We sell fittings to people who run and restore slow stationary engines, and they need to see that a bearing or cylinder is getting its oil.
Please design a sight-feed drip oiler: a glass oil cup that feeds by gravity, with the falling drops in view.

1. It screws upright into a tapped 1/4-18 NPT hole in the engine and has no other support.
2. It holds at least 65 mL, with the level visible at a glance.
3. The feed can be set anywhere from 3 to 10 drops a minute with SAE 30 oil at 20 °C. The same range must be reachable in an engine house at 0 °C.
4. Drops can be counted from either side of the engine.
5. One finger starts and stops the oil, with no more than 10 N, and the feed comes back at the rate it had. The rate is set by hand, without tools.
6. When off, it passes no oil, whatever rate is set.
7. Engine vibration changes neither the rate nor the on/off state.
8. On a cylinder, gas pulses of up to 1 bar reach the port. They must not stop the feed.
9. It can be refilled in place from a can with an 8 mm spout. The opening is covered against falling dirt, with no loose cap to lose.
10. It stays within 60 mm across and 170 mm high, measured from the end of its thread, in every position of its controls.
11. The owner can clean the valve and replace a broken glass with ordinary tools. Stock glasses vary by 0.2 mm either way in length.
12. We expect to sell 1,500 a year. It is a middle-priced product that should look at home among polished metalwork.
13. The maker is a small brass shop. Simple patterns and cutting dies pay at this number; forging and progressive dies do not.

**Design reasoning**

**What gravity gives us**

The oil stands at most about 65 mm above the point where it drips: 51 mm of reservoir and 14 mm of outlet. That is 880 kg/m³ × 9.81 × 0.065 m = 560 Pa, or 5.6 mbar. A cylinder pulse of 1 bar is about 180 times as much. Even a small leak of gas into the drip chamber would stop the feed, so the gas has to be dealt with first.

A check valve alone is not enough, because any gas that passes it is trapped under the oil. I use two measures. A 6 mm stainless ball in the shank is thrown up against a 4.5 mm seat by each pulse and drops back 2 mm between pulses. Whatever gets past goes through a 1.6 mm duct and a vent tube to the space above the oil. The pressure is then equal above and below the valve, and gravity still feeds.

The ball rests on a retainer pressed into the shank's end. A slot across the retainer's top lets oil past the resting ball. The press fit is all that keeps both out of the engine, so it is 8 mm H7/s7, with 0.008 to 0.038 mm of interference.

**One stem holds the oiler together**

A stock borosilicate glass, 50.8 mm outside, 47.6 mm high and with a 3 mm wall, has a bore of 44.8 mm. Less an 11 mm stem, that leaves 1,480 mm² of oil, so 65 mL needs 44 mm of depth. The glass fits the 60 mm limit with room for metal rims.

Outside tie rods would hide the oil and widen the cup. A central stem carries the clamping load instead, and also houses the valve. A cover screwed onto the stem would twist its gasket as it tightened, so the cover has a plain 10.2 mm bore and a separate M10×1 nut presses it straight down. From first contact, 0.6 of a turn squeezes the two 1.5 mm nitrile gaskets by 0.3 mm each, which is 20%, whatever the length of the glass.

About 2 N m on the nut gives 2 / (0.2 × 0.010) = 1,000 N. Up to the nut, the stem's weakest section is the thread root over the 6.8 mm bore, about 24 mm², so it sees some 42 MPa. That is modest for brass.

The small sight glass is clamped differently. The base's shoulder meets the housing and fixes the gap. A glass 0.2 mm long or short changes the squeeze on its two 2 mm gaskets from 20% to 25% or 15%. Gasket thickness and the depth of the gap vary as well, so the least squeeze must be worked out with their tolerances before the gaskets are ordered.

**Stopping the oil without losing the rate**

A plain screw-down needle could do both jobs, but each stop would lose the setting. At 1 mm pitch the useful lifts lie within a fraction of a turn, so the owner would have to count drops again every time. A second valve in series would keep the setting, but adds another seat to make tight.

I separate the two jobs on one needle. A spring holds the needle's 30° cone on a 2.5 mm seat at the foot of the stem. A lever pinned to the needle's top works as a cam on a knurled adjuster. The cam's side is 4.1 mm from the pivot and its end 6.1 mm, a rise of 2 mm. The lift is that rise less the free gap under the flat lever, and turning the adjuster changes the gap. The lever returns to the same end face each time, so the lift repeats.

The spring is 0.7 mm stainless wire, 6 mm outside, with 15 active coils. Its rate is 70,000 × 0.7⁴ / (8 × 5.3³ × 15) = 0.94 N/mm. Compressed from 30.5 to 20 mm, it seats the needle with 9.9 N.

The cam's rounded corner reaches 7 mm from the pivot, so the lever passes over a peak and stays upright. There the spring gives 10.3 N, and the contact edge is 3.1 mm off the pivot line. The knob, 16 mm out, needs 10.3 × 3.1 / 16 = 2 N to tip it, before friction. Raising it takes at most 11.1 × 5.1 / 16 = 3.5 N, again before friction.

**Keeping the setting in a shaking engine**

A phosphor bronze spring under the nut has an arm that clicks into the adjuster's 44 grooves. One click changes the lift by 1/44 = 0.023 mm.

At the usual setting the lift is 0.4 mm. The adjuster can go down 0.4 mm to no feed, and a further 0.8 mm before it meets the nut. That reserve covers long glasses and thick gaskets, which raise the nut but not the valve seat.

Upward, the thread alone would set no limit. From 1.6 turns above the usual setting the flat lever would lift the needle and hold the valve open, and in the end the valve unit would screw out. Two M2 stop screws, opposite each other in the adjuster's side, prevent both. Their 1.5 mm tips run in a groove round the stem and meet the groove's top after 1.2 turns, at 1.6 mm of lift. That leaves 0.4 mm free under the flat lever. Errors of up to 0.1 mm each in stem and needle and 0.05 mm each in adjuster and lever take 0.3 mm of it. The groove is in the same piece as the seat, so the length of the glass does not move the stop.

The root of the stem's thread lies 4.39 mm from the axis. Tips that ended outside it would meet only the thread's thin end, and could stop 0.3 mm late. These reach in to 4.1 mm and bear on 0.29 mm of solid shoulder, and a bevel keeps the thread's end clear of them.

A hard twist of 0.5 N m presses the tips against the shoulder with 0.5 / (0.2 × 0.010) = 250 N, or 125 N each. That acts 0.85 mm from the screw's thread and bends the tip with 125 × 0.85 / 0.33 = 320 MPa, which hard-drawn phosphor bronze bears. A single screw would see twice as much. Each tip dents the brass shoulder by about 0.02 mm, which the reserve under the lever covers.

The groove is 8 mm across and leaves 0.6 mm of wall over the 6.8 mm bore, or 14 mm². Even the whole 250 N would put only 18 MPa on it. A sideways push of 70 N on the raised knob, 36 mm higher, bends it with 70 × 36 / 24 = 105 MPa, which drawn brass bears. Above the groove the stem keeps 5 mm of thread for the adjuster, bevels included.

**Seeing and filling**

The drops fall inside a 19.05 mm glass tube. A cutter's side leaves two opposite windows in the housing, each about 18 by 12 mm on the inside. The nozzle's tip hangs 1.5 mm below the top of the glass, in view.

The 9.5 mm fill hole is square to the cover's cone. A sheet brass slide turns round a low boss under the nut and covers the hole. It is not sealed, so air can replace the oil.

**What the shop makes**

- Base and cover are brass castings, since turning them from rod more than 53 mm across would waste most of it. Seats, rims and threads are turned afterwards. The finished rims are only 0.9 mm thick, so they are machined, not left as cast.
- Housing, stem, nut, adjuster, lever and retainer are free-cutting brass, turned and, where needed, milled. The stem's bore is 74 mm deep, 10.9 diameters, which a deep drill can manage. The stem is nickel plated, with its threads masked.
- Needle, pivot rivet and stop screws are turned phosphor bronze.
- Slide and detent are cut from sheet and formed, and gaskets are cut on a simple die.
- Glasses and ball are bought in stock sizes.

Housing, base, cover, nut, adjuster and lever are polished. Slide and vent tube are only tumbled.

**Order of assembly**

1. Ball and retainer go into the shank, then gasket, sight glass and gasket into the housing.
2. Stem and vent tube are soldered into the base in one heat. The solder also stops oil creeping down the stem's thread past the valve. The base is then screwed into the housing.
3. Gasket, reservoir glass, gasket, cover and slide follow.
4. The detent's wing stands 1.8 mm inside the edge of the nut's flange. The nut is slid sideways under it, and both go down the stem together.
5. Needle, spring, adjuster and lever are joined as a unit, which screws on until the adjuster meets the nut, and then half a turn back. Right against the nut, a short glass and thin gaskets could leave the groove too high for the screws' tips. The two stop screws go in last, each with a drop of low-strength threadlocker against the engine's shaking.

**Check against the brief**

1. Mounting: met for a steady load, with 10.3 mm of 1/4-18 NPT. A push of 150 N on the cover, 100 mm above the thread, bends the thread's root over the 6.8 mm bore with 150 × 100 / 125 = 120 MPa, which drawn brass bears. Fatigue there from the engine's shaking is still to be worked out.
2. Capacity: met, about 74 mL, of which some 2 mL lies below the ports. The view of the level is met too, with 43 mm of clear glass between the rims.
3. Feed: to be tested. I estimate 3 drops a minute at 0.2 mm of lift and 12 at 0.4 mm, from a half-full glass at 20 °C. At 0 °C, full lift should still give about 12 from a low glass. The rate drifts with level and temperature.
4. View: met, though the taper thread may need up to half a turn more to face the windows.
5. Control: the finger force is met, at about 4 N with friction, and no tool is needed. The return to the same rate is to be tested.
6. Shut-off: the needle is free to seat from no feed to full feed, 1.2 turns above the usual setting, where the stop screws end the adjuster's travel. Its tightness is to be tested. An overfilled cup still passes oil through the vent tube (see 9).
7. Vibration: to be tested.
8. Gas pulses: to be tested.
9. Filling: met except for overfilling, with a 9.5 mm hole and a captive slide. Filling must stop when oil shows in the hole, because the vent tube ends only about 2 mm higher and would carry any excess to the engine, even with the valve shut. That remains open: the tube must end above the hole's outer lip, which takes a deeper hollow in the cover.
10. Size: met, 53.4 mm across and about 152 mm high at full feed, with the lever passing upright.
11. Service: met, except that the least squeeze on the sight glass's gaskets is still to be worked out. Once the cup is empty, a small screwdriver takes out the stop screws and the valve unit unscrews by hand. The screws need a fresh drop of threadlocker when they go back. A 16 mm open spanner frees the cover. Nut and detent must come off together, or the detent bends. The base has no flats, so it is turned by hand to reach the sight glass.
12. Price: not costed. The finish is met on the main pieces, which are polished; the slide and vent tube are plainer.
13. Tooling: met, with patterns, simple cutting dies and one plain form tool for the slide.

design.py (build123d, millimetres) builds the pieces and their assembly, and ends with product, the parts list, where each made piece names the folder of its shop programs. Its other words: bodies: what moves as one, the first standing still; joins: how the copies of a body hold; joints: a tree, each at 0 in the pose drawn; after: joints that move first; holds_by: the pair that keeps a setting, or hand, or load; flexible: thin and springy; stops: copies that meet at the end of a range; followers: pushed along until they touch; springs: their two ends; order: each copy with the way it comes from, and how far; show: about six seconds of the product at work; stands: false if it is held, hung or bolted down; mounted: what a wall, door or bench holds; set: formed after fitting; bends: pressed aside as the other moves; part_of: the larger machine; yearly: how many are made in a year; spec: the ratings, loads, sizes and flows of such a product; tolerances: datums, sizes and fits that matter, by piece.

FILE: design.py
"""Sight-feed drip oiler, size 2, with flip lever, vent tube and check ball."""
from math import acos, atan2, cos, degrees, hypot, radians, sin, sqrt, tan

from build123d import *


POINT = tan(radians(31))  # rise of a 118 degree drill point for each mm of radius
BEVEL = 0.3
RELIEF_W = 1.5  # thread reliefs

# Glasses, their ends ground within 0.2 of length, and gaskets, in stock sizes
GLASS_D, GLASS_H, GLASS_WALL, GASKET_BORE = 50.8, 47.6, 3, 41.3
SIGHT_D, SIGHT_H, SIGHT_WALL, SIGHT_GASKET_BORE = 19.05, 15.9, 2, 12.7
GASKET_T, SIGHT_GASKET_T, SQUEEZE = 1.5, 2, 0.2  # nitrile, 60 Shore A, drawn at its free thickness
GASKET_FITTED = GASKET_T * (1 - SQUEEZE)  # the jam nut is turned 0.6 of a turn past touching, about 2 N m
SIGHT_GASKET_FITTED = SIGHT_GASKET_T * (1 - SQUEEZE)  # set by the base's shoulder

# Sight housing; the shank is 1/4-18 NPT (ASME B1.20.1)
NPT_D, NPT_TIP_D, NPT_PITCH, NPT_TAPER, NPT_L, NPT_LEAD_IN = 13.72, 13.26, 25.4 / 18, 1 / 16, 10.3, 1.2
SHANK_L, SHANK_RELIEF_D = 12.5, 11.4
HEX_AF, HEX_CORNER_D, HEX_TOP, HEX_BEVEL = 24, 28, 17.5, 0.6
NECK_D, NECK_Z, NECK_R = 22.4, 20.6, 2.2
BULB_D, BULB_Z, BULB_UPPER_R = 28, 29, 32
MOUTH_D, MOUTH_Z, HOUSING_H, MOUTH_BEVEL = 24, 40.2, 42.5, 0.5
WINDOW_R = 7
SPIGOT_D, SPIGOT_PITCH, SPIGOT_RELIEF_D = 21, 1, 19.6
POCKET_D, POCKET_Z, POCKET_H = 19.7, 17.3, 4.7  # seat of the sight glass
CHAMBER_D, CHAMBER_TOP, CHAMBER_R = 22.6, 35.4, 18  # barrel round the sight glass
DRAIN_D, FUNNEL_D = 4.5, 12
BALL_D, BALL_BORE, BALL_TRAVEL = 6, 6.8, 2
RETAINER_D, RETAINER_FIT, RETAINER_H, RETAINER_BORE = 8, 0.03, 4.2, 4  # pressed into the shank's end, up to a shoulder
RETAINER_SLOT_W, RETAINER_SLOT_H = 2, 1.5  # lets the oil past the resting ball
BALL_Z = RETAINER_H + sqrt(BALL_D**2 - RETAINER_BORE**2) / 2
BALL_SEAT_Z = BALL_Z + BALL_TRAVEL + sqrt(BALL_D**2 - DRAIN_D**2) / 2
BALL_BORE_L = BALL_SEAT_Z - (BALL_BORE - DRAIN_D) / 2 * POINT

# Base (origin on the shoulder that meets the housing) and cover (origin on its gasket seat)
RIM_D, RIM_BORE, RECESS, RIM_BEVEL = 53.4, 51.6, 3.4, 0.3
BASE_CONE, FLOOR_H = 2, 4.8
SPIGOT_L = HOUSING_H - POCKET_Z - SIGHT_H - 2 * SIGHT_GASKET_FITTED
HOOD_D, HOOD_SLOPE = 12.5, 20  # hollow cone round the nozzle
VENT_D, VENT_WALL, VENT_ANGLE = 3.175, 0.5, 190
VENT_SEAT_D, VENT_SEAT_L, VENT_ABOVE = 3.3, 4, 3  # the tube ends in the cover's hollow, above the fill hole's lower edge
DUCT_D, DUCT_R, DUCT_L = 1.6, 5.4, 7  # square to the hood, from the sight chamber to the vent tube
DUCT_Z = (HOOD_D / 2 - DUCT_R) * tan(radians(HOOD_SLOPE)) - SPIGOT_L
CROWN_D, CROWN_H, COVER_RIM_H = 18.4, 9.8, 5.9
COVER_SLOPE = degrees(atan2(CROWN_H + RECESS - COVER_RIM_H, (RIM_D - CROWN_D) / 2 - RIM_BEVEL))
COVER_BORE = 10.2  # plain, so that the cover stands still on its gasket
HOLLOW_D, HOLLOW_H = 39, 5  # cone under the crown, as cast
FILL_R, FILL_ANGLE, FILL_D, SPOT_D, SPOT_DEPTH = 15.5, 281, 9.5, 12.5, 0.6  # the fill hole is square to the cone
BOSS_D, BOSS_H = 13.6, 0.55  # takes the nut's load, and leaves the fill slide free to turn round it

# Fill slide (origin on the crown), swung open to the back; it is bowed to rub on the cone, and air passes under it
SLIDE_T, SLIDE_W, SLIDE_BORE, SLIDE_BEND_R, SLIDE_BOW = 0.5, 16, 13.8, 1.5, 0.3
TAB_R, TAB_W, TAB_H, TAB_LEAN, TAB_CORNER = 25.5, 8, 9.5, 5, 2

# Stem (origin on the shoulder that bears on the base), screwed home and soldered; the vent tube lies against its head
STEM_D, STEM_HEAD_D, STEM_HEAD_L, STEM_BLEND = 11, 12, 8, 1.5
TOP_D, TOP_PITCH, TOP_L, TOP_PLAIN = 10, 1, 25.2, 8
FOOT_D, FOOT_PITCH, FOOT_L, FOOT_PLAIN = 8, 0.75, 10.5, 2
SOCKET_D, SOCKET_L = 8.3, 3  # solder gap in the base, round the foot
NOZZLE_D, NOZZLE_TIP_D, NOZZLE_L = 5.5, 3.5, 3.5
STEM_BORE, SEAT_D, SEAT_Z = 6.8, 2.5, 1.2  # the seat is a reamed edge in the bore's flat floor, lapped with its needle
PORT_D, PORT_Z, PORT_ANGLE, AIR_D = 2, 2.6, 45, 1.5
STEM_L = GLASS_H + 2 * GASKET_FITTED
AIR_Z = STEM_L + VENT_ABOVE
VENT_R, VENT_L = (STEM_HEAD_D + VENT_D) / 2, VENT_SEAT_L + STEM_L + VENT_ABOVE
HOOD_Z = (HOOD_D - FOOT_D) / 2 * tan(radians(HOOD_SLOPE)) - SPIGOT_L  # where the base's thread for the stem ends

# Jam nut, which clamps the cover, and adjuster: unscrewing gives 1 mm more lift a turn
NUT_AF, NUT_CORNER_D, NUT_H, NUT_BEVEL, FLANGE_D, FLANGE_T = 16, 17.8, 4.4, 0.6, 18.4, 0.8
ADJUSTER_D, ADJUSTER_H, ADJUSTER_TOP_D, KNURL_FROM, KNURL_TO = 15.5, 11.9, 12, 0.4, 10.7
KNURL_TEETH, KNURL_DEPTH = 44, 0.35
ADJUSTER_GAP = 1.2  # over the nut: the set lift, and 0.8 for a long glass and thick gaskets
CEILING, CEILING_D, GUIDE_D = 10.3, 10.4, 4
SET_LIFT = 0.4  # as set: about 12 drops a minute of SAE 30 from a half-full glass
FULL_LIFT = 1.7  # here the needle's shoulder meets the adjuster's ceiling

# Detent spring: a washer under the nut, with an arm behind the adjuster; the edge of its wing clicks in the knurl
DETENT_T, DETENT_W, DETENT_H, DETENT_BEND_R, DETENT_REACH = 0.5, 4, 14, 1, 8.9
DETENT_ANGLE = 90
DETENT_FREE = 2  # degrees that the arm is bent further than it sits
WING_H, WING_ANGLE, WING_LEAD_IN, WING_TIP = 3.5, 45, 1.2, ADJUSTER_D / 2 - KNURL_DEPTH
WING_L = (DETENT_REACH - WING_TIP) / cos(radians(WING_ANGLE)) + DETENT_BEND_R
ARM_Y = -(WING_L + DETENT_BEND_R) * sin(radians(WING_ANGLE))  # the arm's edge, where the wing begins

# Lever (origin on the pivot, knob toward +z)
BARREL_D, BARREL_L, SHOULDER_L, WAIST_D, WAIST_Z = 9.5, 6.5, 1.5, 6.9, 10.5
KNOB_D, KNOB_Z, KNOB_R, KNOB_TAPER, DOME_D, DOME_H, DOME_R, LEVER_L = 9.4, 16, 2.8, 14, 6.4, 0.7, 8, 19.2
CAM_SIDE, CAM_END, CAM_R, LEVER_BEVEL = 4.1, 6.1, 1, 1  # the cam rises 2; past its corner it holds upright against about 3 N at the knob
FORK_W, FORK_L, FORK_HOLE = 4.1, 2.2, 4  # the hole in the fork's root clears the needle's end
LEVER_HEADING = 39
FREE_GAP = CAM_END - CAM_SIDE - SET_LIFT

# Stop screws (origin under the head), two in the adjuster's sides, below the detent's wing; their tips run in a groove round the stem
STOP_D, STOP_PITCH, STOP_THREAD_L, STOP_TIP_D, STOP_L = 2, 0.4, 1.5, 1.5, 2.5
STOP_HEAD_D, STOP_HEAD_H, STOP_SLOT_W, STOP_SLOT_DEPTH = 2.6, 0.7, 0.4, 0.4
STOP_SEAT_D, STOP_SEAT_R, STOP_H = 2.7, 6.6, 1.8  # counterbore in the adjuster
GROOVE_D, GROOVE_ABOVE_NUT = 8, 0.8
STOP_FACE_D = 8.8  # root of the stem's thread: the tips bear inside it, and the thread's end is bevelled back from it
FULL_RISE = FREE_GAP - 0.4  # of the adjuster, from the set lift to the stop; the rest stays free under the flat lever

# Pivot rivet (origin on its shoulder): only the far cheek lies between shoulder and peened tail, so the fork is not pinched
RIVET_HEAD_D, RIVET_HEAD_H = 3.4, 1
RIVET_D, RIVET_HOLE, RIVET_PLAY = 2.2, 2.3, 0.05
TAIL_D, TAIL_HOLE, TAIL_HEAD_D = 1.6, 1.7, 2.9
CHEEK = (BARREL_D - FORK_W) / 2
RIVET_L = FORK_W + CHEEK + RIVET_PLAY

# Needle, stepped for the spring's seat and guide, and closing spring (9.9 N when shut)
NEEDLE_D, NEEDLE_GUIDE_D, NEEDLE_NECK_D, EYE_END = 6, 4.4, 3.9, 2.7
NEEDLE_TIP_D, NEEDLE_ANGLE = 0.8, 15
SPRING_D, SPRING_WIRE, SPRING_COILS, SPRING_FREE, SPRING_L = 6, 0.7, 15, 30.5, 20

# Heights in the assembled oiler
FLOOR_Z = HOUSING_H + FLOOR_H
COVER_Z = FLOOR_Z + STEM_L
NUT_Z = COVER_Z + CROWN_H + BOSS_H + DETENT_T
ADJUSTER_Z = NUT_Z + NUT_H + ADJUSTER_GAP
GROOVE_FOOT = NUT_Z + NUT_H + GROOVE_ABOVE_NUT - FLOOR_Z  # both ends of the groove are heights on the stem
GROOVE_TOP = ADJUSTER_Z + FULL_RISE + STOP_H + STOP_TIP_D / 2 - FLOOR_Z
PIVOT_H = CAM_SIDE + FREE_GAP
PIVOT_Z = ADJUSTER_Z + ADJUSTER_H + PIVOT_H
SPRING_Z = ADJUSTER_Z + CEILING - SPRING_L
TIP_Z = FLOOR_Z + SEAT_Z - (SEAT_D - NEEDLE_TIP_D) / 2 / tan(radians(NEEDLE_ANGLE))
EYE_Z = PIVOT_Z - TIP_Z
NEEDLE_L = EYE_Z + EYE_END
NEEDLE_NECK_Z = ADJUSTER_Z + CEILING - FULL_LIFT - TIP_Z
NEEDLE_CONE = (NEEDLE_D - NEEDLE_TIP_D) / 2 / tan(radians(NEEDLE_ANGLE))

# The shut lever lies DROOP below level, clear of the adjuster, with the root of its fork against the needle
DROOP = degrees(acos(NEEDLE_NECK_D / 2 / hypot(FORK_L, CAM_SIDE)) - atan2(CAM_SIDE, FORK_L))


def polar(r, angle):
    return r * cos(radians(angle)), r * sin(radians(angle))


def npt_r(z):
    return (NPT_TIP_D + z * NPT_TAPER) / 2


def thread_end(d, pitch, z, way):
    """The chamfered start of a male thread whose end face is at z and looks along way."""
    return [(d / 2 - 0.7 * pitch, z), (d / 2, z - way * 0.7 * pitch)]


def half_section(*corners):
    """A face in XZ through (r, z) corners; (r, z, radius) is reached on an arc, clockwise if positive."""
    with BuildSketch(Plane.XZ) as sketch:
        with BuildLine():
            for a, b in zip(corners, corners[1:] + corners[:1]):
                RadiusArc(a[:2], b[:2], b[2]) if len(b) > 2 else Line(a[:2], b)
        make_face()
    return sketch.sketch


def drilled(d, depth):
    """What a twist drill takes, along +z from the face it enters."""
    with BuildPart() as hole:
        revolve(half_section((0, -1), (d / 2, -1), (d / 2, depth), (0, depth + d / 2 * POINT)), Axis.Z)
    return hole.part


# Outlines; the turned ones run from the free end toward the shoulder
SHANK = [(npt_r(0) - NPT_LEAD_IN, 0), (npt_r(NPT_LEAD_IN), NPT_LEAD_IN), (npt_r(NPT_L), NPT_L)]
HEX_UNDERSIDE = [(HEX_AF / 2, SHANK_L), (HEX_CORNER_D / 2, SHANK_L + HEX_BEVEL)]
BULB = [(MOUTH_D / 2 - MOUTH_BEVEL, HOUSING_H), (MOUTH_D / 2, HOUSING_H - MOUTH_BEVEL), (MOUTH_D / 2, MOUTH_Z),
        (BULB_D / 2, BULB_Z, BULB_UPPER_R), (NECK_D / 2, NECK_Z, BULB_D / 2),
        (HEX_AF / 2, HEX_TOP, -NECK_R), (HEX_CORNER_D / 2, HEX_TOP - HEX_BEVEL)]
CHAMBER = [(SPIGOT_D / 2, CHAMBER_TOP), (CHAMBER_D / 2, BULB_Z, BULB_UPPER_R), (POCKET_D / 2, POCKET_Z + POCKET_H, CHAMBER_R),
           (POCKET_D / 2, POCKET_Z), (FUNNEL_D / 2, POCKET_Z)]
BASE_UNDERSIDE = [(MOUTH_D / 2, 0), (RIM_D / 2 - RIM_BEVEL, BASE_CONE), (RIM_D / 2, BASE_CONE + RIM_BEVEL)]
COVER_TOP = [(BOSS_D / 2, CROWN_H + BOSS_H), (BOSS_D / 2, CROWN_H), (CROWN_D / 2, CROWN_H),
             (RIM_D / 2 - RIM_BEVEL, COVER_RIM_H - RECESS), (RIM_D / 2, COVER_RIM_H - RECESS - RIM_BEVEL)]
HOLLOW = [(HOLLOW_D / 2, 0), (HOLLOW_D / 2 - HOLLOW_H / tan(radians(COVER_SLOPE)), HOLLOW_H)]
FILL_SEAT = Pos(FILL_R, 0, CROWN_H - (FILL_R - CROWN_D / 2) * tan(radians(COVER_SLOPE))) * Rot(0, COVER_SLOPE, 0) * Pos(0, 0, -SPOT_DEPTH)
SLIDE_DROP = (TAB_R - CROWN_D / 2) * tan(radians(COVER_SLOPE)) + SLIDE_BOW - SLIDE_T / 2
SLIDE_MIDDLE = [(0, SLIDE_T / 2), (CROWN_D / 2 + SLIDE_T / 4, SLIDE_T / 2), (TAB_R, -SLIDE_DROP),
                (TAB_R + TAB_H * tan(radians(TAB_LEAN)), TAB_H - SLIDE_DROP)]
NUT_TOP = [(NUT_AF / 2, NUT_H), (NUT_CORNER_D / 2, NUT_H - NUT_BEVEL), (NUT_CORNER_D / 2, FLANGE_T), (FLANGE_D / 2, FLANGE_T)]
STEM_FOOT = [(NOZZLE_TIP_D / 2, -FOOT_L - NOZZLE_L), (NOZZLE_D / 2, -FOOT_L), *thread_end(FOOT_D, FOOT_PITCH, -FOOT_L, -1)]
STEM_SHAFT = [(STEM_D / 2, 0), (STEM_D / 2, STEM_L - STEM_HEAD_L - STEM_BLEND), (STEM_HEAD_D / 2, STEM_L - STEM_HEAD_L)]
ADJUSTER_TOP = [(ADJUSTER_TOP_D / 2, ADJUSTER_H), (ADJUSTER_D / 2, KNURL_TO)]
KNOB = [(0, LEVER_L), (DOME_D / 2, LEVER_L - DOME_H, DOME_R), (KNOB_D / 2, KNOB_Z, KNOB_R),
        (KNOB_D / 2 - KNOB_R * (1 - cos(radians(KNOB_TAPER))), KNOB_Z - KNOB_R * sin(radians(KNOB_TAPER)), KNOB_R),
        (WAIST_D / 2, WAIST_Z), (WAIST_D / 2, BARREL_L + SHOULDER_L), (BARREL_D / 2, BARREL_L)]
KNURL = [polar(ADJUSTER_D / 2 - depth, (tooth + share) * 360 / KNURL_TEETH)
         for tooth in range(KNURL_TEETH) for share, depth in ((0, KNURL_DEPTH), (1 / 3, 0), (2 / 3, 0))]
FORK_END = [(BARREL_D / 2 - LEVER_BEVEL, -CAM_END), (BARREL_D / 2, LEVER_BEVEL - CAM_END, -LEVER_BEVEL)]
NEEDLE_POINT = [(NEEDLE_TIP_D / 2, 0), (NEEDLE_D / 2, NEEDLE_CONE)]
NEEDLE_NECK = [(0, NEEDLE_L), (NEEDLE_NECK_D / 2, EYE_Z + sqrt(EYE_END**2 - NEEDLE_NECK_D**2 / 4), EYE_END), (NEEDLE_NECK_D / 2, NEEDLE_NECK_Z)]
NEEDLE_GUIDE = [(NEEDLE_GUIDE_D / 2, NEEDLE_NECK_Z), (NEEDLE_GUIDE_D / 2, SPRING_Z - TIP_Z), (NEEDLE_D / 2, SPRING_Z - TIP_Z)]
RIVET_SHANK = [(TAIL_D / 2, 0), (RIVET_D / 2, 0), (RIVET_D / 2, RIVET_L), (RIVET_HEAD_D / 2, RIVET_L)]
RIVET_HEAD = [(0, RIVET_L + RIVET_HEAD_H), (RIVET_HEAD_D / 2, RIVET_L, (RIVET_HEAD_D**2 / 4 + RIVET_HEAD_H**2) / (2 * RIVET_HEAD_H))]
RETAINER = [((RETAINER_D + RETAINER_FIT) / 2 - BEVEL / 2, RETAINER_H), ((RETAINER_D + RETAINER_FIT) / 2, RETAINER_H - BEVEL),
            ((RETAINER_D + RETAINER_FIT) / 2, 0)]


def make_sight_housing():
    with BuildPart() as housing:
        revolve(half_section(
            (SPIGOT_D / 2, HOUSING_H), *BULB, *HEX_UNDERSIDE[::-1], (SHANK_RELIEF_D / 2, SHANK_L), (SHANK_RELIEF_D / 2, NPT_L),
            *SHANK[::-1], (0, 0), (0, HOUSING_H)), Axis.Z)
        # sight chamber, funnel, drain and ball chamber
        revolve(half_section(
            (0, HOUSING_H), (SPIGOT_D / 2, HOUSING_H), *CHAMBER, (DRAIN_D / 2, POCKET_Z - (FUNNEL_D - DRAIN_D) / 2 * POINT),
            (DRAIN_D / 2, BALL_SEAT_Z), (BALL_BORE / 2, BALL_BORE_L), (BALL_BORE / 2, RETAINER_H), (RETAINER_D / 2, RETAINER_H),
            (RETAINER_D / 2, 0), (0, 0)), Axis.Z, mode=Mode.SUBTRACT)
        with BuildSketch(Plane.XY.offset(SHANK_L)):
            Circle(HEX_CORNER_D)
            RegularPolygon(HEX_AF / 2, 6, major_radius=False, mode=Mode.SUBTRACT)
        extrude(amount=HEX_TOP - SHANK_L, mode=Mode.SUBTRACT)
        with BuildSketch(Plane.YZ):  # two windows
            with Locations((-BULB_D / 2, BULB_Z), (BULB_D / 2, BULB_Z)):
                Circle(WINDOW_R)
        extrude(amount=BULB_D, both=True, mode=Mode.SUBTRACT)
    return housing.part


def make_base():
    top = FLOOR_H + RECESS
    with BuildPart() as base:
        revolve(half_section(
            (HOOD_D / 2, -SPIGOT_L), *thread_end(SPIGOT_D, SPIGOT_PITCH, -SPIGOT_L, -1), (SPIGOT_D / 2, -RELIEF_W),
            (SPIGOT_RELIEF_D / 2, -RELIEF_W), (SPIGOT_RELIEF_D / 2, 0), *BASE_UNDERSIDE,
            (RIM_D / 2, top - RIM_BEVEL), (RIM_D / 2 - RIM_BEVEL, top), (RIM_BORE / 2, top), (RIM_BORE / 2, FLOOR_H),
            (SOCKET_D / 2, FLOOR_H), (SOCKET_D / 2, FLOOR_H - SOCKET_L), (FOOT_D / 2, FLOOR_H - SOCKET_L), (FOOT_D / 2, HOOD_Z)), Axis.Z)
        seat = Pos(*polar(VENT_R, VENT_ANGLE), FLOOR_H) * Rot(180, 0, 0)
        duct = Rot(0, 0, VENT_ANGLE) * Pos(DUCT_R, 0, DUCT_Z) * Rot(0, HOOD_SLOPE, 0)
        for place, d, depth in ((seat, VENT_SEAT_D, VENT_SEAT_L), (duct, DUCT_D, DUCT_L)):
            with Locations(place):
                add(drilled(d, depth), mode=Mode.SUBTRACT)
    return base.part


def make_cover():
    with BuildPart() as cover:
        revolve(half_section(
            (COVER_BORE / 2, CROWN_H + BOSS_H), *COVER_TOP, (RIM_D / 2, RIM_BEVEL - RECESS), (RIM_D / 2 - RIM_BEVEL, -RECESS),
            (RIM_BORE / 2, -RECESS), (RIM_BORE / 2, 0), *HOLLOW, (COVER_BORE / 2, HOLLOW_H)), Axis.Z)
        with Locations(FILL_SEAT):
            Cylinder(SPOT_D / 2, 2 * SPOT_DEPTH, align=(Align.CENTER, Align.CENTER, Align.MIN), mode=Mode.SUBTRACT)
            Hole(FILL_D / 2, HOLLOW_H)
    return cover.part

def slide_form(middle):
    """A dish of sheet, with a flat crown, a cone and a turned-up rim."""
    with BuildPart() as form:
        with BuildSketch(Plane.XZ):
            with BuildLine():
                FilletPolyline(*middle, radius=SLIDE_BEND_R)
            trace(line_width=SLIDE_T)
        revolve(axis=Axis.Z)
    return form.part


def make_fill_slide():
    form = slide_form(SLIDE_MIDDLE)
    with BuildPart() as slide:
        add(form)
        with BuildSketch():  # ring, blade and finger tab
            Circle(CROWN_D / 2)
            SlotCenterPoint((FILL_R / 2, 0), (FILL_R, 0), SLIDE_W)
            Rectangle(RIM_D, TAB_W, align=(Align.MIN, Align.CENTER))
            Circle(SLIDE_BORE / 2, mode=Mode.SUBTRACT)
        extrude(amount=2 * TAB_H, both=True, mode=Mode.INTERSECT)
        fillet(slide.edges().filter_by(lambda edge: edge.length < 1.1 * SLIDE_T).sort_by(Axis.X)[-2:], TAB_CORNER)
    return slide.part


def make_stem():
    top = STEM_L + TOP_L
    with BuildPart() as stem:
        revolve(half_section(
            (SEAT_D / 2, -FOOT_L - NOZZLE_L), *STEM_FOOT, (FOOT_D / 2, 0), *STEM_SHAFT, (STEM_HEAD_D / 2, STEM_L), (TOP_D / 2, STEM_L),
            (TOP_D / 2, GROOVE_FOOT), (GROOVE_D / 2, GROOVE_FOOT), (GROOVE_D / 2, GROOVE_TOP),
            (STOP_FACE_D / 2, GROOVE_TOP), (TOP_D / 2, GROOVE_TOP + (TOP_D - STOP_FACE_D) / 2),
            *thread_end(TOP_D, TOP_PITCH, top, 1)[::-1], (STEM_BORE / 2, top), (STEM_BORE / 2, SEAT_Z), (SEAT_D / 2, SEAT_Z)), Axis.Z)
        with BuildSketch(Plane.XZ):  # oil ports at the floor, air holes under the cover
            with Locations((0, PORT_Z)):
                Circle(PORT_D / 2)
            with Locations((0, AIR_Z)):
                Circle(AIR_D / 2)
        extrude(amount=STEM_HEAD_D, both=True, mode=Mode.SUBTRACT)
    return stem.part


def make_jam_nut():
    with BuildPart() as nut:
        revolve(half_section((TOP_D / 2, NUT_H), *NUT_TOP, (FLANGE_D / 2, 0), (TOP_D / 2, 0)), Axis.Z)
        with BuildSketch(Plane.XY.offset(FLANGE_T)):
            Circle(FLANGE_D)
            RegularPolygon(NUT_AF / 2, 6, major_radius=False, mode=Mode.SUBTRACT)
        extrude(amount=NUT_H, mode=Mode.SUBTRACT)
    return nut.part

def make_detent_spring():
    middle, r = DETENT_T / 2, DETENT_BEND_R + DETENT_T / 2
    arm_x, (x, y) = DETENT_REACH + r, polar(middle, WING_ANGLE)
    with BuildPart() as detent:
        with BuildSketch(Plane.XZ.offset(-ARM_Y)):  # arm
            with BuildLine():
                FilletPolyline((0, middle), (arm_x, middle), (arm_x, DETENT_H), radius=r)
            trace(line_width=DETENT_T)
        extrude(amount=DETENT_W)
        with BuildSketch(Plane.XY.offset(DETENT_H)):  # wing
            with BuildLine():
                FilletPolyline((arm_x, ARM_Y - DETENT_W), (arm_x, ARM_Y + r * tan(radians(WING_ANGLE / 2))), (WING_TIP + x, y), radius=r)
            trace(line_width=DETENT_T)
        extrude(amount=WING_H, dir=(0, 0, -1))
        chamfer(detent.edges().group_by(Axis.Z)[-1].sort_by(Axis.Y)[-1], WING_LEAD_IN)
        Cylinder(FLANGE_D / 2, DETENT_T, align=(Align.CENTER, Align.CENTER, Align.MIN))
        Hole(COVER_BORE / 2)
    return detent.part


def make_adjuster():
    with BuildPart() as adjuster:
        revolve(half_section(
            (GUIDE_D / 2, ADJUSTER_H), *ADJUSTER_TOP, (ADJUSTER_D / 2, KNURL_FROM), (ADJUSTER_D / 2 - KNURL_FROM, 0), (TOP_D / 2, 0),
            (TOP_D / 2, CEILING - RELIEF_W), (CEILING_D / 2, CEILING - RELIEF_W), (CEILING_D / 2, CEILING), (GUIDE_D / 2, CEILING)), Axis.Z)
        with BuildSketch():  # straight knurl
            Polygon(*KNURL, align=None)
        extrude(amount=ADJUSTER_H, mode=Mode.INTERSECT)
        for d, start in ((STOP_D, 0), (STOP_SEAT_D, STOP_SEAT_R)):  # tapped holes and counterbores for the stop screws
            for side in (1, -1):
                with BuildSketch(Plane.YZ.offset(side * start)):
                    with Locations((0, STOP_H)):
                        Circle(d / 2)
                extrude(amount=side * ADJUSTER_D, mode=Mode.SUBTRACT)
    return adjuster.part


def make_lever():
    with BuildPart() as lever:
        revolve(half_section(*KNOB, FORK_END[1][:2], (*FORK_END[0], LEVER_BEVEL), (0, -CAM_END)), Axis.Z)
        with BuildSketch(Plane.XZ):  # two side faces, the end face and the corners that it rolls on
            with Locations((0, -CAM_END)):
                Rectangle(2 * BARREL_D, CAM_END + WAIST_Z, align=(Align.CENTER, Align.MIN))
                RectangleRounded(2 * CAM_SIDE, 2 * LEVER_L, CAM_R, align=(Align.CENTER, Align.MIN), mode=Mode.SUBTRACT)
        extrude(amount=BARREL_D, both=True, mode=Mode.SUBTRACT)
        with Locations((0, 0, FORK_L)):
            Box(BARREL_D, FORK_W, LEVER_L, align=(Align.CENTER, Align.CENTER, Align.MAX), mode=Mode.SUBTRACT)
        add(drilled(FORK_HOLE, EYE_END), mode=Mode.SUBTRACT)
        with Locations(Plane.XZ.offset(BARREL_D / 2)):
            Hole(RIVET_HOLE / 2, BARREL_D / 2)
        with Locations(Plane.ZX.offset(BARREL_D / 2)):
            CounterSinkHole(TAIL_HOLE / 2, TAIL_HEAD_D / 2, BARREL_D / 2, 90)
    return lever.part


def make_needle():
    with BuildPart() as needle:
        revolve(half_section(*NEEDLE_NECK, *NEEDLE_GUIDE, *NEEDLE_POINT[::-1], (0, 0)), Axis.Z)
        with BuildSketch(Plane.XZ):
            with Locations((0, EYE_Z)):
                Circle(RIVET_HOLE / 2)
        extrude(amount=NEEDLE_D, both=True, mode=Mode.SUBTRACT)
    return needle.part


def make_pivot_rivet():
    with BuildPart() as rivet:
        revolve(half_section(
            *RIVET_HEAD, *RIVET_SHANK[-2::-1], (TAIL_D / 2, (TAIL_HEAD_D - TAIL_D) / 2 - CHEEK), (TAIL_HEAD_D / 2, -CHEEK), (0, -CHEEK)), Axis.Z)
    return rivet.part


def make_stop_screw():
    with BuildPart() as screw:
        revolve(half_section(
            (0, -STOP_L), (STOP_TIP_D / 2, -STOP_L), (STOP_TIP_D / 2, -STOP_THREAD_L),
            (STOP_D / 2, (STOP_D - STOP_TIP_D) / 2 - STOP_THREAD_L), (STOP_D / 2, 0), (STOP_HEAD_D / 2, 0),
            (STOP_HEAD_D / 2, STOP_HEAD_H), (0, STOP_HEAD_H)), Axis.Z)
        with Locations((0, 0, STOP_HEAD_H)):
            Box(2 * STOP_HEAD_D, STOP_SLOT_W, 2 * STOP_SLOT_DEPTH, mode=Mode.SUBTRACT)
    return screw.part


def make_ball_retainer():
    with BuildPart() as retainer:
        revolve(half_section((RETAINER_BORE / 2, RETAINER_H), *RETAINER, (RETAINER_BORE / 2, 0)), Axis.Z)
        with Locations((0, 0, RETAINER_H)):
            Box(2 * RETAINER_D, RETAINER_SLOT_W, 2 * RETAINER_SLOT_H, mode=Mode.SUBTRACT)
    return retainer.part


def ring(d, bore, height):
    with BuildPart() as piece:
        with BuildSketch():
            Circle(d / 2)
            Circle(bore / 2, mode=Mode.SUBTRACT)
        extrude(amount=height)
    return piece.part


def make_closing_spring():
    return ring(SPRING_D, SPRING_D - 2 * SPRING_WIRE, SPRING_L)


def make_vent_tube():
    return ring(VENT_D, VENT_D - 2 * VENT_WALL, VENT_L)


def make_reservoir_gasket():
    return ring(GLASS_D, GASKET_BORE, GASKET_T)


def make_sight_gasket():
    return ring(SIGHT_D, SIGHT_GASKET_BORE, SIGHT_GASKET_T)


def make_reservoir_glass():
    return ring(GLASS_D, GLASS_D - 2 * GLASS_WALL, GLASS_H)


def make_sight_glass():
    return ring(SIGHT_D, SIGHT_D - 2 * SIGHT_WALL, SIGHT_H)


def make_check_ball():
    with BuildPart() as ball:
        Sphere(BALL_D / 2)
    return ball.part


PIVOT_AXIS = (*polar(1, LEVER_HEADING + 90), 0)
UPRIGHT = 90 + DROOP

if __name__ == "__main__":
    pivot = Pos(0, 0, PIVOT_Z) * Rot(0, 0, LEVER_HEADING)
    sight_gasket, reservoir_gasket, stop_screw = make_sight_gasket(), make_reservoir_gasket(), make_stop_screw()
    assembly = Compound(children=[
        Pos(0, 0, 0) * make_sight_housing(),  # Sight housing-1
        Pos(0, 0, BALL_Z) * make_check_ball(),  # Check ball-1
        Pos(0, 0, 0) * make_ball_retainer(),  # Ball retainer-1
        *[Pos(0, 0, z) * sight_gasket for z in (POCKET_Z, HOUSING_H - SPIGOT_L - SIGHT_GASKET_T)],  # Sight gasket
        Pos(0, 0, POCKET_Z + SIGHT_GASKET_FITTED) * make_sight_glass(),  # Sight glass-1
        Pos(0, 0, HOUSING_H) * make_base(),  # Base-1
        Pos(*polar(VENT_R, VENT_ANGLE), FLOOR_Z - VENT_SEAT_L) * make_vent_tube(),  # Vent tube-1
        Pos(0, 0, FLOOR_Z) * Rot(0, 0, PORT_ANGLE) * make_stem(),  # Stem-1
        *[Pos(0, 0, z) * reservoir_gasket for z in (FLOOR_Z, COVER_Z - GASKET_T)],  # Reservoir gasket
        Pos(0, 0, FLOOR_Z + GASKET_FITTED) * make_reservoir_glass(),  # Reservoir glass-1
        Pos(0, 0, COVER_Z) * Rot(0, 0, FILL_ANGLE) * make_cover(),  # Cover-1
        Pos(0, 0, COVER_Z + CROWN_H) * Rot(0, 0, FILL_ANGLE + 180) * make_fill_slide(),  # Fill slide-1
        Pos(0, 0, NUT_Z - DETENT_T) * Rot(0, 0, DETENT_ANGLE) * make_detent_spring(),  # Detent spring-1
        Pos(0, 0, NUT_Z) * make_jam_nut(),  # Jam nut-1
        Pos(0, 0, ADJUSTER_Z) * make_adjuster(),  # Adjuster-1
        *[Rot(0, 0, turn) * Pos(STOP_SEAT_R, 0, ADJUSTER_Z + STOP_H) * Rot(0, 90, 0) * stop_screw for turn in (0, 180)],  # Stop screw
        Pos(0, 0, TIP_Z) * Rot(0, 0, LEVER_HEADING) * make_needle(),  # Needle-1
        Pos(0, 0, SPRING_Z) * make_closing_spring(),  # Closing spring-1
        pivot * Rot(0, -UPRIGHT, 0) * make_lever(),  # Lever-1
        pivot * Rot(90, 0, 0) * Pos(0, 0, -FORK_W / 2) * make_pivot_rivet(),  # Pivot rivet-1
    ])


def thread(male, d, pitch, start, end):
    return {"male": male, "d": d, "pitch": pitch, "from": [0, 0, start], "to": [0, 0, end]}


def made(folder, material="brass C360", finish="brass", *threads):
    return {"folder": folder, "material": material, "finish": finish, **({"threads": list(threads)} if threads else {})}


def put(copy, travel, way=(0, 0, 1)):
    return {"put": [copy], "from": way, "travel": travel}


UP, DOWN = [0, 0, 1], [0, 0, -1]
LEAST, MOST = -360 * ADJUSTER_GAP / TOP_PITCH, 360 * FULL_RISE / TOP_PITCH  # turn of the adjuster, from the nut to full feed
product = {
    "name": "Sight-feed drip oiler with flip lever",
    "yearly": 1500,
    "pieces": {
        "Sight housing": made("sight_housing", "brass C360", "brass", thread(False, SPIGOT_D, SPIGOT_PITCH, HOUSING_H, CHAMBER_TOP),
                              thread(True, NPT_D, NPT_PITCH, 0, NPT_L)),
        "Base": made("base", "brass CC754S", "brass", thread(True, SPIGOT_D, SPIGOT_PITCH, -SPIGOT_L, -RELIEF_W),
                     thread(False, FOOT_D, FOOT_PITCH, FLOOR_H - SOCKET_L, HOOD_Z)),
        "Cover": made("cover", "brass CC754S"),
        "Stem": made("stem", "brass C360", "nickel", thread(True, FOOT_D, FOOT_PITCH, -FOOT_L, -FOOT_PLAIN),
                     thread(True, TOP_D, TOP_PITCH, STEM_L + TOP_L, GROOVE_TOP),
                     thread(True, TOP_D, TOP_PITCH, GROOVE_FOOT, STEM_L + TOP_PLAIN)),
        "Fill slide": {**made("fill_slide", "brass C260"), "flexible": True},
        "Jam nut": made("jam_nut", "brass C360", "brass", thread(False, TOP_D, TOP_PITCH, 0, NUT_H)),
        "Adjuster": made("adjuster", "brass C360", "brass", thread(False, TOP_D, TOP_PITCH, 0, CEILING - RELIEF_W),
                         *[{"male": False, "d": STOP_D, "pitch": STOP_PITCH, "from": [side * STOP_SEAT_R, 0, STOP_H],
                            "to": [side * TOP_D / 2, 0, STOP_H]} for side in (1, -1)]),
        "Stop screw": made("stop_screw", "phosphor bronze", "bronze", thread(True, STOP_D, STOP_PITCH, -STOP_THREAD_L, 0)),
        "Lever": made("lever"),
        "Needle": made("needle", "phosphor bronze", "bronze"),
        "Pivot rivet": {**made("pivot_rivet", "phosphor bronze", "bronze"), "set": True},
        "Detent spring": {**made("detent_spring", "phosphor bronze", "bronze"), "flexible": True},
        "Ball retainer": made("ball_retainer"),
        "Vent tube": made("vent_tube", "brass C260"),
        "Closing spring": made("closing_spring", "stainless steel 304", "stainless steel"),
        "Reservoir gasket": made("reservoir_gasket", "rubber NBR", "black rubber"),
        "Sight gasket": made("sight_gasket", "rubber NBR", "black rubber"),
        "Reservoir glass": {"bought": "borosilicate oiler glass 2 x 1 7/8 in", "finish": "clear", "material": "glass", "grams": 48},
        "Sight glass": {"bought": "borosilicate sight glass tube 3/4 x 5/8 in", "finish": "clear", "material": "glass", "grams": 4},
        "Check ball": {"bought": f"BALL {BALL_D}", "finish": "stainless steel", "material": "stainless steel 316"},
    },
    "bodies": {"frame": ["Sight housing-1"], "adjuster": ["Adjuster-1", "Stop screw-1", "Stop screw-2"], "needle": ["Needle-1"],
               "lever": ["Lever-1", "Pivot rivet-1"], "slide": ["Fill slide-1"], "ball": ["Check ball-1"]},
    "joins": [["Ball retainer-1", "Sight housing-1", "press"], ["Stem-1", "Base-1", "solder"], ["Vent tube-1", "Base-1", "solder"],
              ["Vent tube-1", "Stem-1", "solder"], ["Pivot rivet-1", "Lever-1", "stake"]],
    "joints": [
        # the needle's upper stop rises and falls with the adjuster; its range is that at the drawn setting
        {"name": "lift", "type": "turn-slide", "on": "frame", "moves": "needle", "at": [0, 0, ADJUSTER_Z + CEILING], "axis": UP, "range": [0, FULL_LIFT]},
        {"name": "flip", "type": "hinge", "on": "needle", "moves": "lever", "at": [0, 0, PIVOT_Z], "axis": PIVOT_AXIS,
         "range": [0, 2 * UPRIGHT], "holds_by": ["Lever-1", "Adjuster-1"]},
        # with the stop screws out, the adjuster screws off with the needle unit
        {"name": "feed", "type": "screw", "on": "frame", "moves": "adjuster", "at": [0, 0, ADJUSTER_Z], "axis": UP, "pitch": TOP_PITCH,
         "range": [LEAST, MOST], "after": {"flip": UPRIGHT}, "holds_by": ["Detent spring-1", "Adjuster-1"]},
        {"name": "fill", "type": "hinge", "on": "frame", "moves": "slide", "at": [0, 0, COVER_Z + CROWN_H], "axis": UP, "holds_by": ["Fill slide-1", "Cover-1"]},
        {"name": "check", "type": "slide", "on": "frame", "moves": "ball", "at": [0, 0, BALL_Z], "axis": UP, "range": [0, BALL_TRAVEL], "holds_by": "load"},
    ],
    "stops": [{"joint": "lift.slide", "at": 0, "between": ["Needle-1", "Stem-1"]},
              {"joint": "lift.slide", "at": FULL_LIFT, "between": ["Needle-1", "Adjuster-1"]},
              {"joint": "flip", "at": 0, "between": ["Lever-1", "Needle-1"]},
              {"joint": "flip", "at": 2 * UPRIGHT, "between": ["Lever-1", "Needle-1"]},
              {"joint": "feed", "at": LEAST, "between": ["Adjuster-1", "Jam nut-1"]},
              {"joint": "feed", "at": MOST, "between": ["Stop screw-1", "Stem-1"]},
              {"joint": "check", "at": 0, "between": ["Check ball-1", "Ball retainer-1"]},
              {"joint": "check", "at": BALL_TRAVEL, "between": ["Check ball-1", "Sight housing-1"]}],
    "followers": [{"joint": "lift.slide", "between": ["Lever-1", "Adjuster-1"], "toward": -1}],
    "bends": [["Detent spring-1", "Adjuster-1"]],
    "springs": [{"copy": "Closing spring-1", "from": ["needle", [0, 0, SPRING_Z]], "to": ["adjuster", [0, 0, SPRING_Z + SPRING_L]]}],

    "order": [
        {"put": ["Sight housing-1"]}, put("Check ball-1", 15, DOWN), put("Ball retainer-1", 10, DOWN),
        put("Sight gasket-1", 30), put("Sight glass-1", 30), put("Sight gasket-2", 15),
        {"group": "base", "steps": [{"put": ["Base-1"]}, put("Stem-1", 20), put("Vent tube-1", 80)]}, put("@base", 15),
        put("Reservoir gasket-1", 80), put("Reservoir glass-1", 80), put("Reservoir gasket-2", 30),
        put("Cover-1", 30), put("Fill slide-1", 25),
        # the nut's flange is wider than the detent's wing lets by: it slides in under the wing, and both go on the stem together
        {"group": "nut and detent", "steps": [{"put": ["Detent spring-1"]}, put("Jam nut-1", 20, (*polar(-1, DETENT_ANGLE), 0))]},
        put("@nut and detent", 20),
        {"group": "needle unit", "steps": [
            {"put": ["Needle-1"]}, put("Closing spring-1", 35), put("Adjuster-1", 25), put("Lever-1", 15),
            put("Pivot rivet-1", 15, tuple(-v for v in PIVOT_AXIS))]},
        put("@needle unit", 80), put("Stop screw-1", 15, (1, 0, 0)), put("Stop screw-2", 15, (-1, 0, 0))],
    "show": [{"move": {"fill": 180}, "seconds": 1.5}, {"move": {"flip": UPRIGHT}, "seconds": 1.2},
             {"move": {"feed": 270}, "seconds": 1}, {"move": {"feed": 0}, "seconds": 1}, {"move": {"flip": 0}, "seconds": 1}],
    # the press fit alone keeps retainer and ball out of the engine: 8 H7/s7 (ISO 286)
    "tolerances": {"Sight housing": {"features": [{"at": [0, 0, RETAINER_H / 2], "size": "H7", "ra": 0.8}]},
                   "Ball retainer": {"features": [{"at": [0, (RETAINER_D + RETAINER_FIT) / 2, RETAINER_H / 2], "size": "js7", "ra": 0.8}]}},
    "stands": False, "mounted": ["Sight housing-1"], "part_of": "stationary engine",
    "spec": {"size": [RIM_D, RIM_D, 136], "mates": [["Sight housing-1", "1/4 NPT"]],
             "loads": [{"joint": "flip", "newtons": 70}, {"on": "Cover-1", "newtons": 150, "way": [1, 0, 0]}, {"in": "Sight glass-1", "bar": 1}],
             "work": [{"drive": "flip", "by": "finger", "out": "lift.slide", "travel": SET_LIFT}],
             # the needle shuts the oil's way; the vent tube beside it stays open, with its top above the oil
             "flows": [{"of": "oil", "bar": 0.005, "in": [0, 15, FLOOR_Z + 10], "out": [0, 0, 0.5],
                        "open": {"flip": UPRIGHT, "feed": MOST}, "shut": {"flip": 0}}]},
}
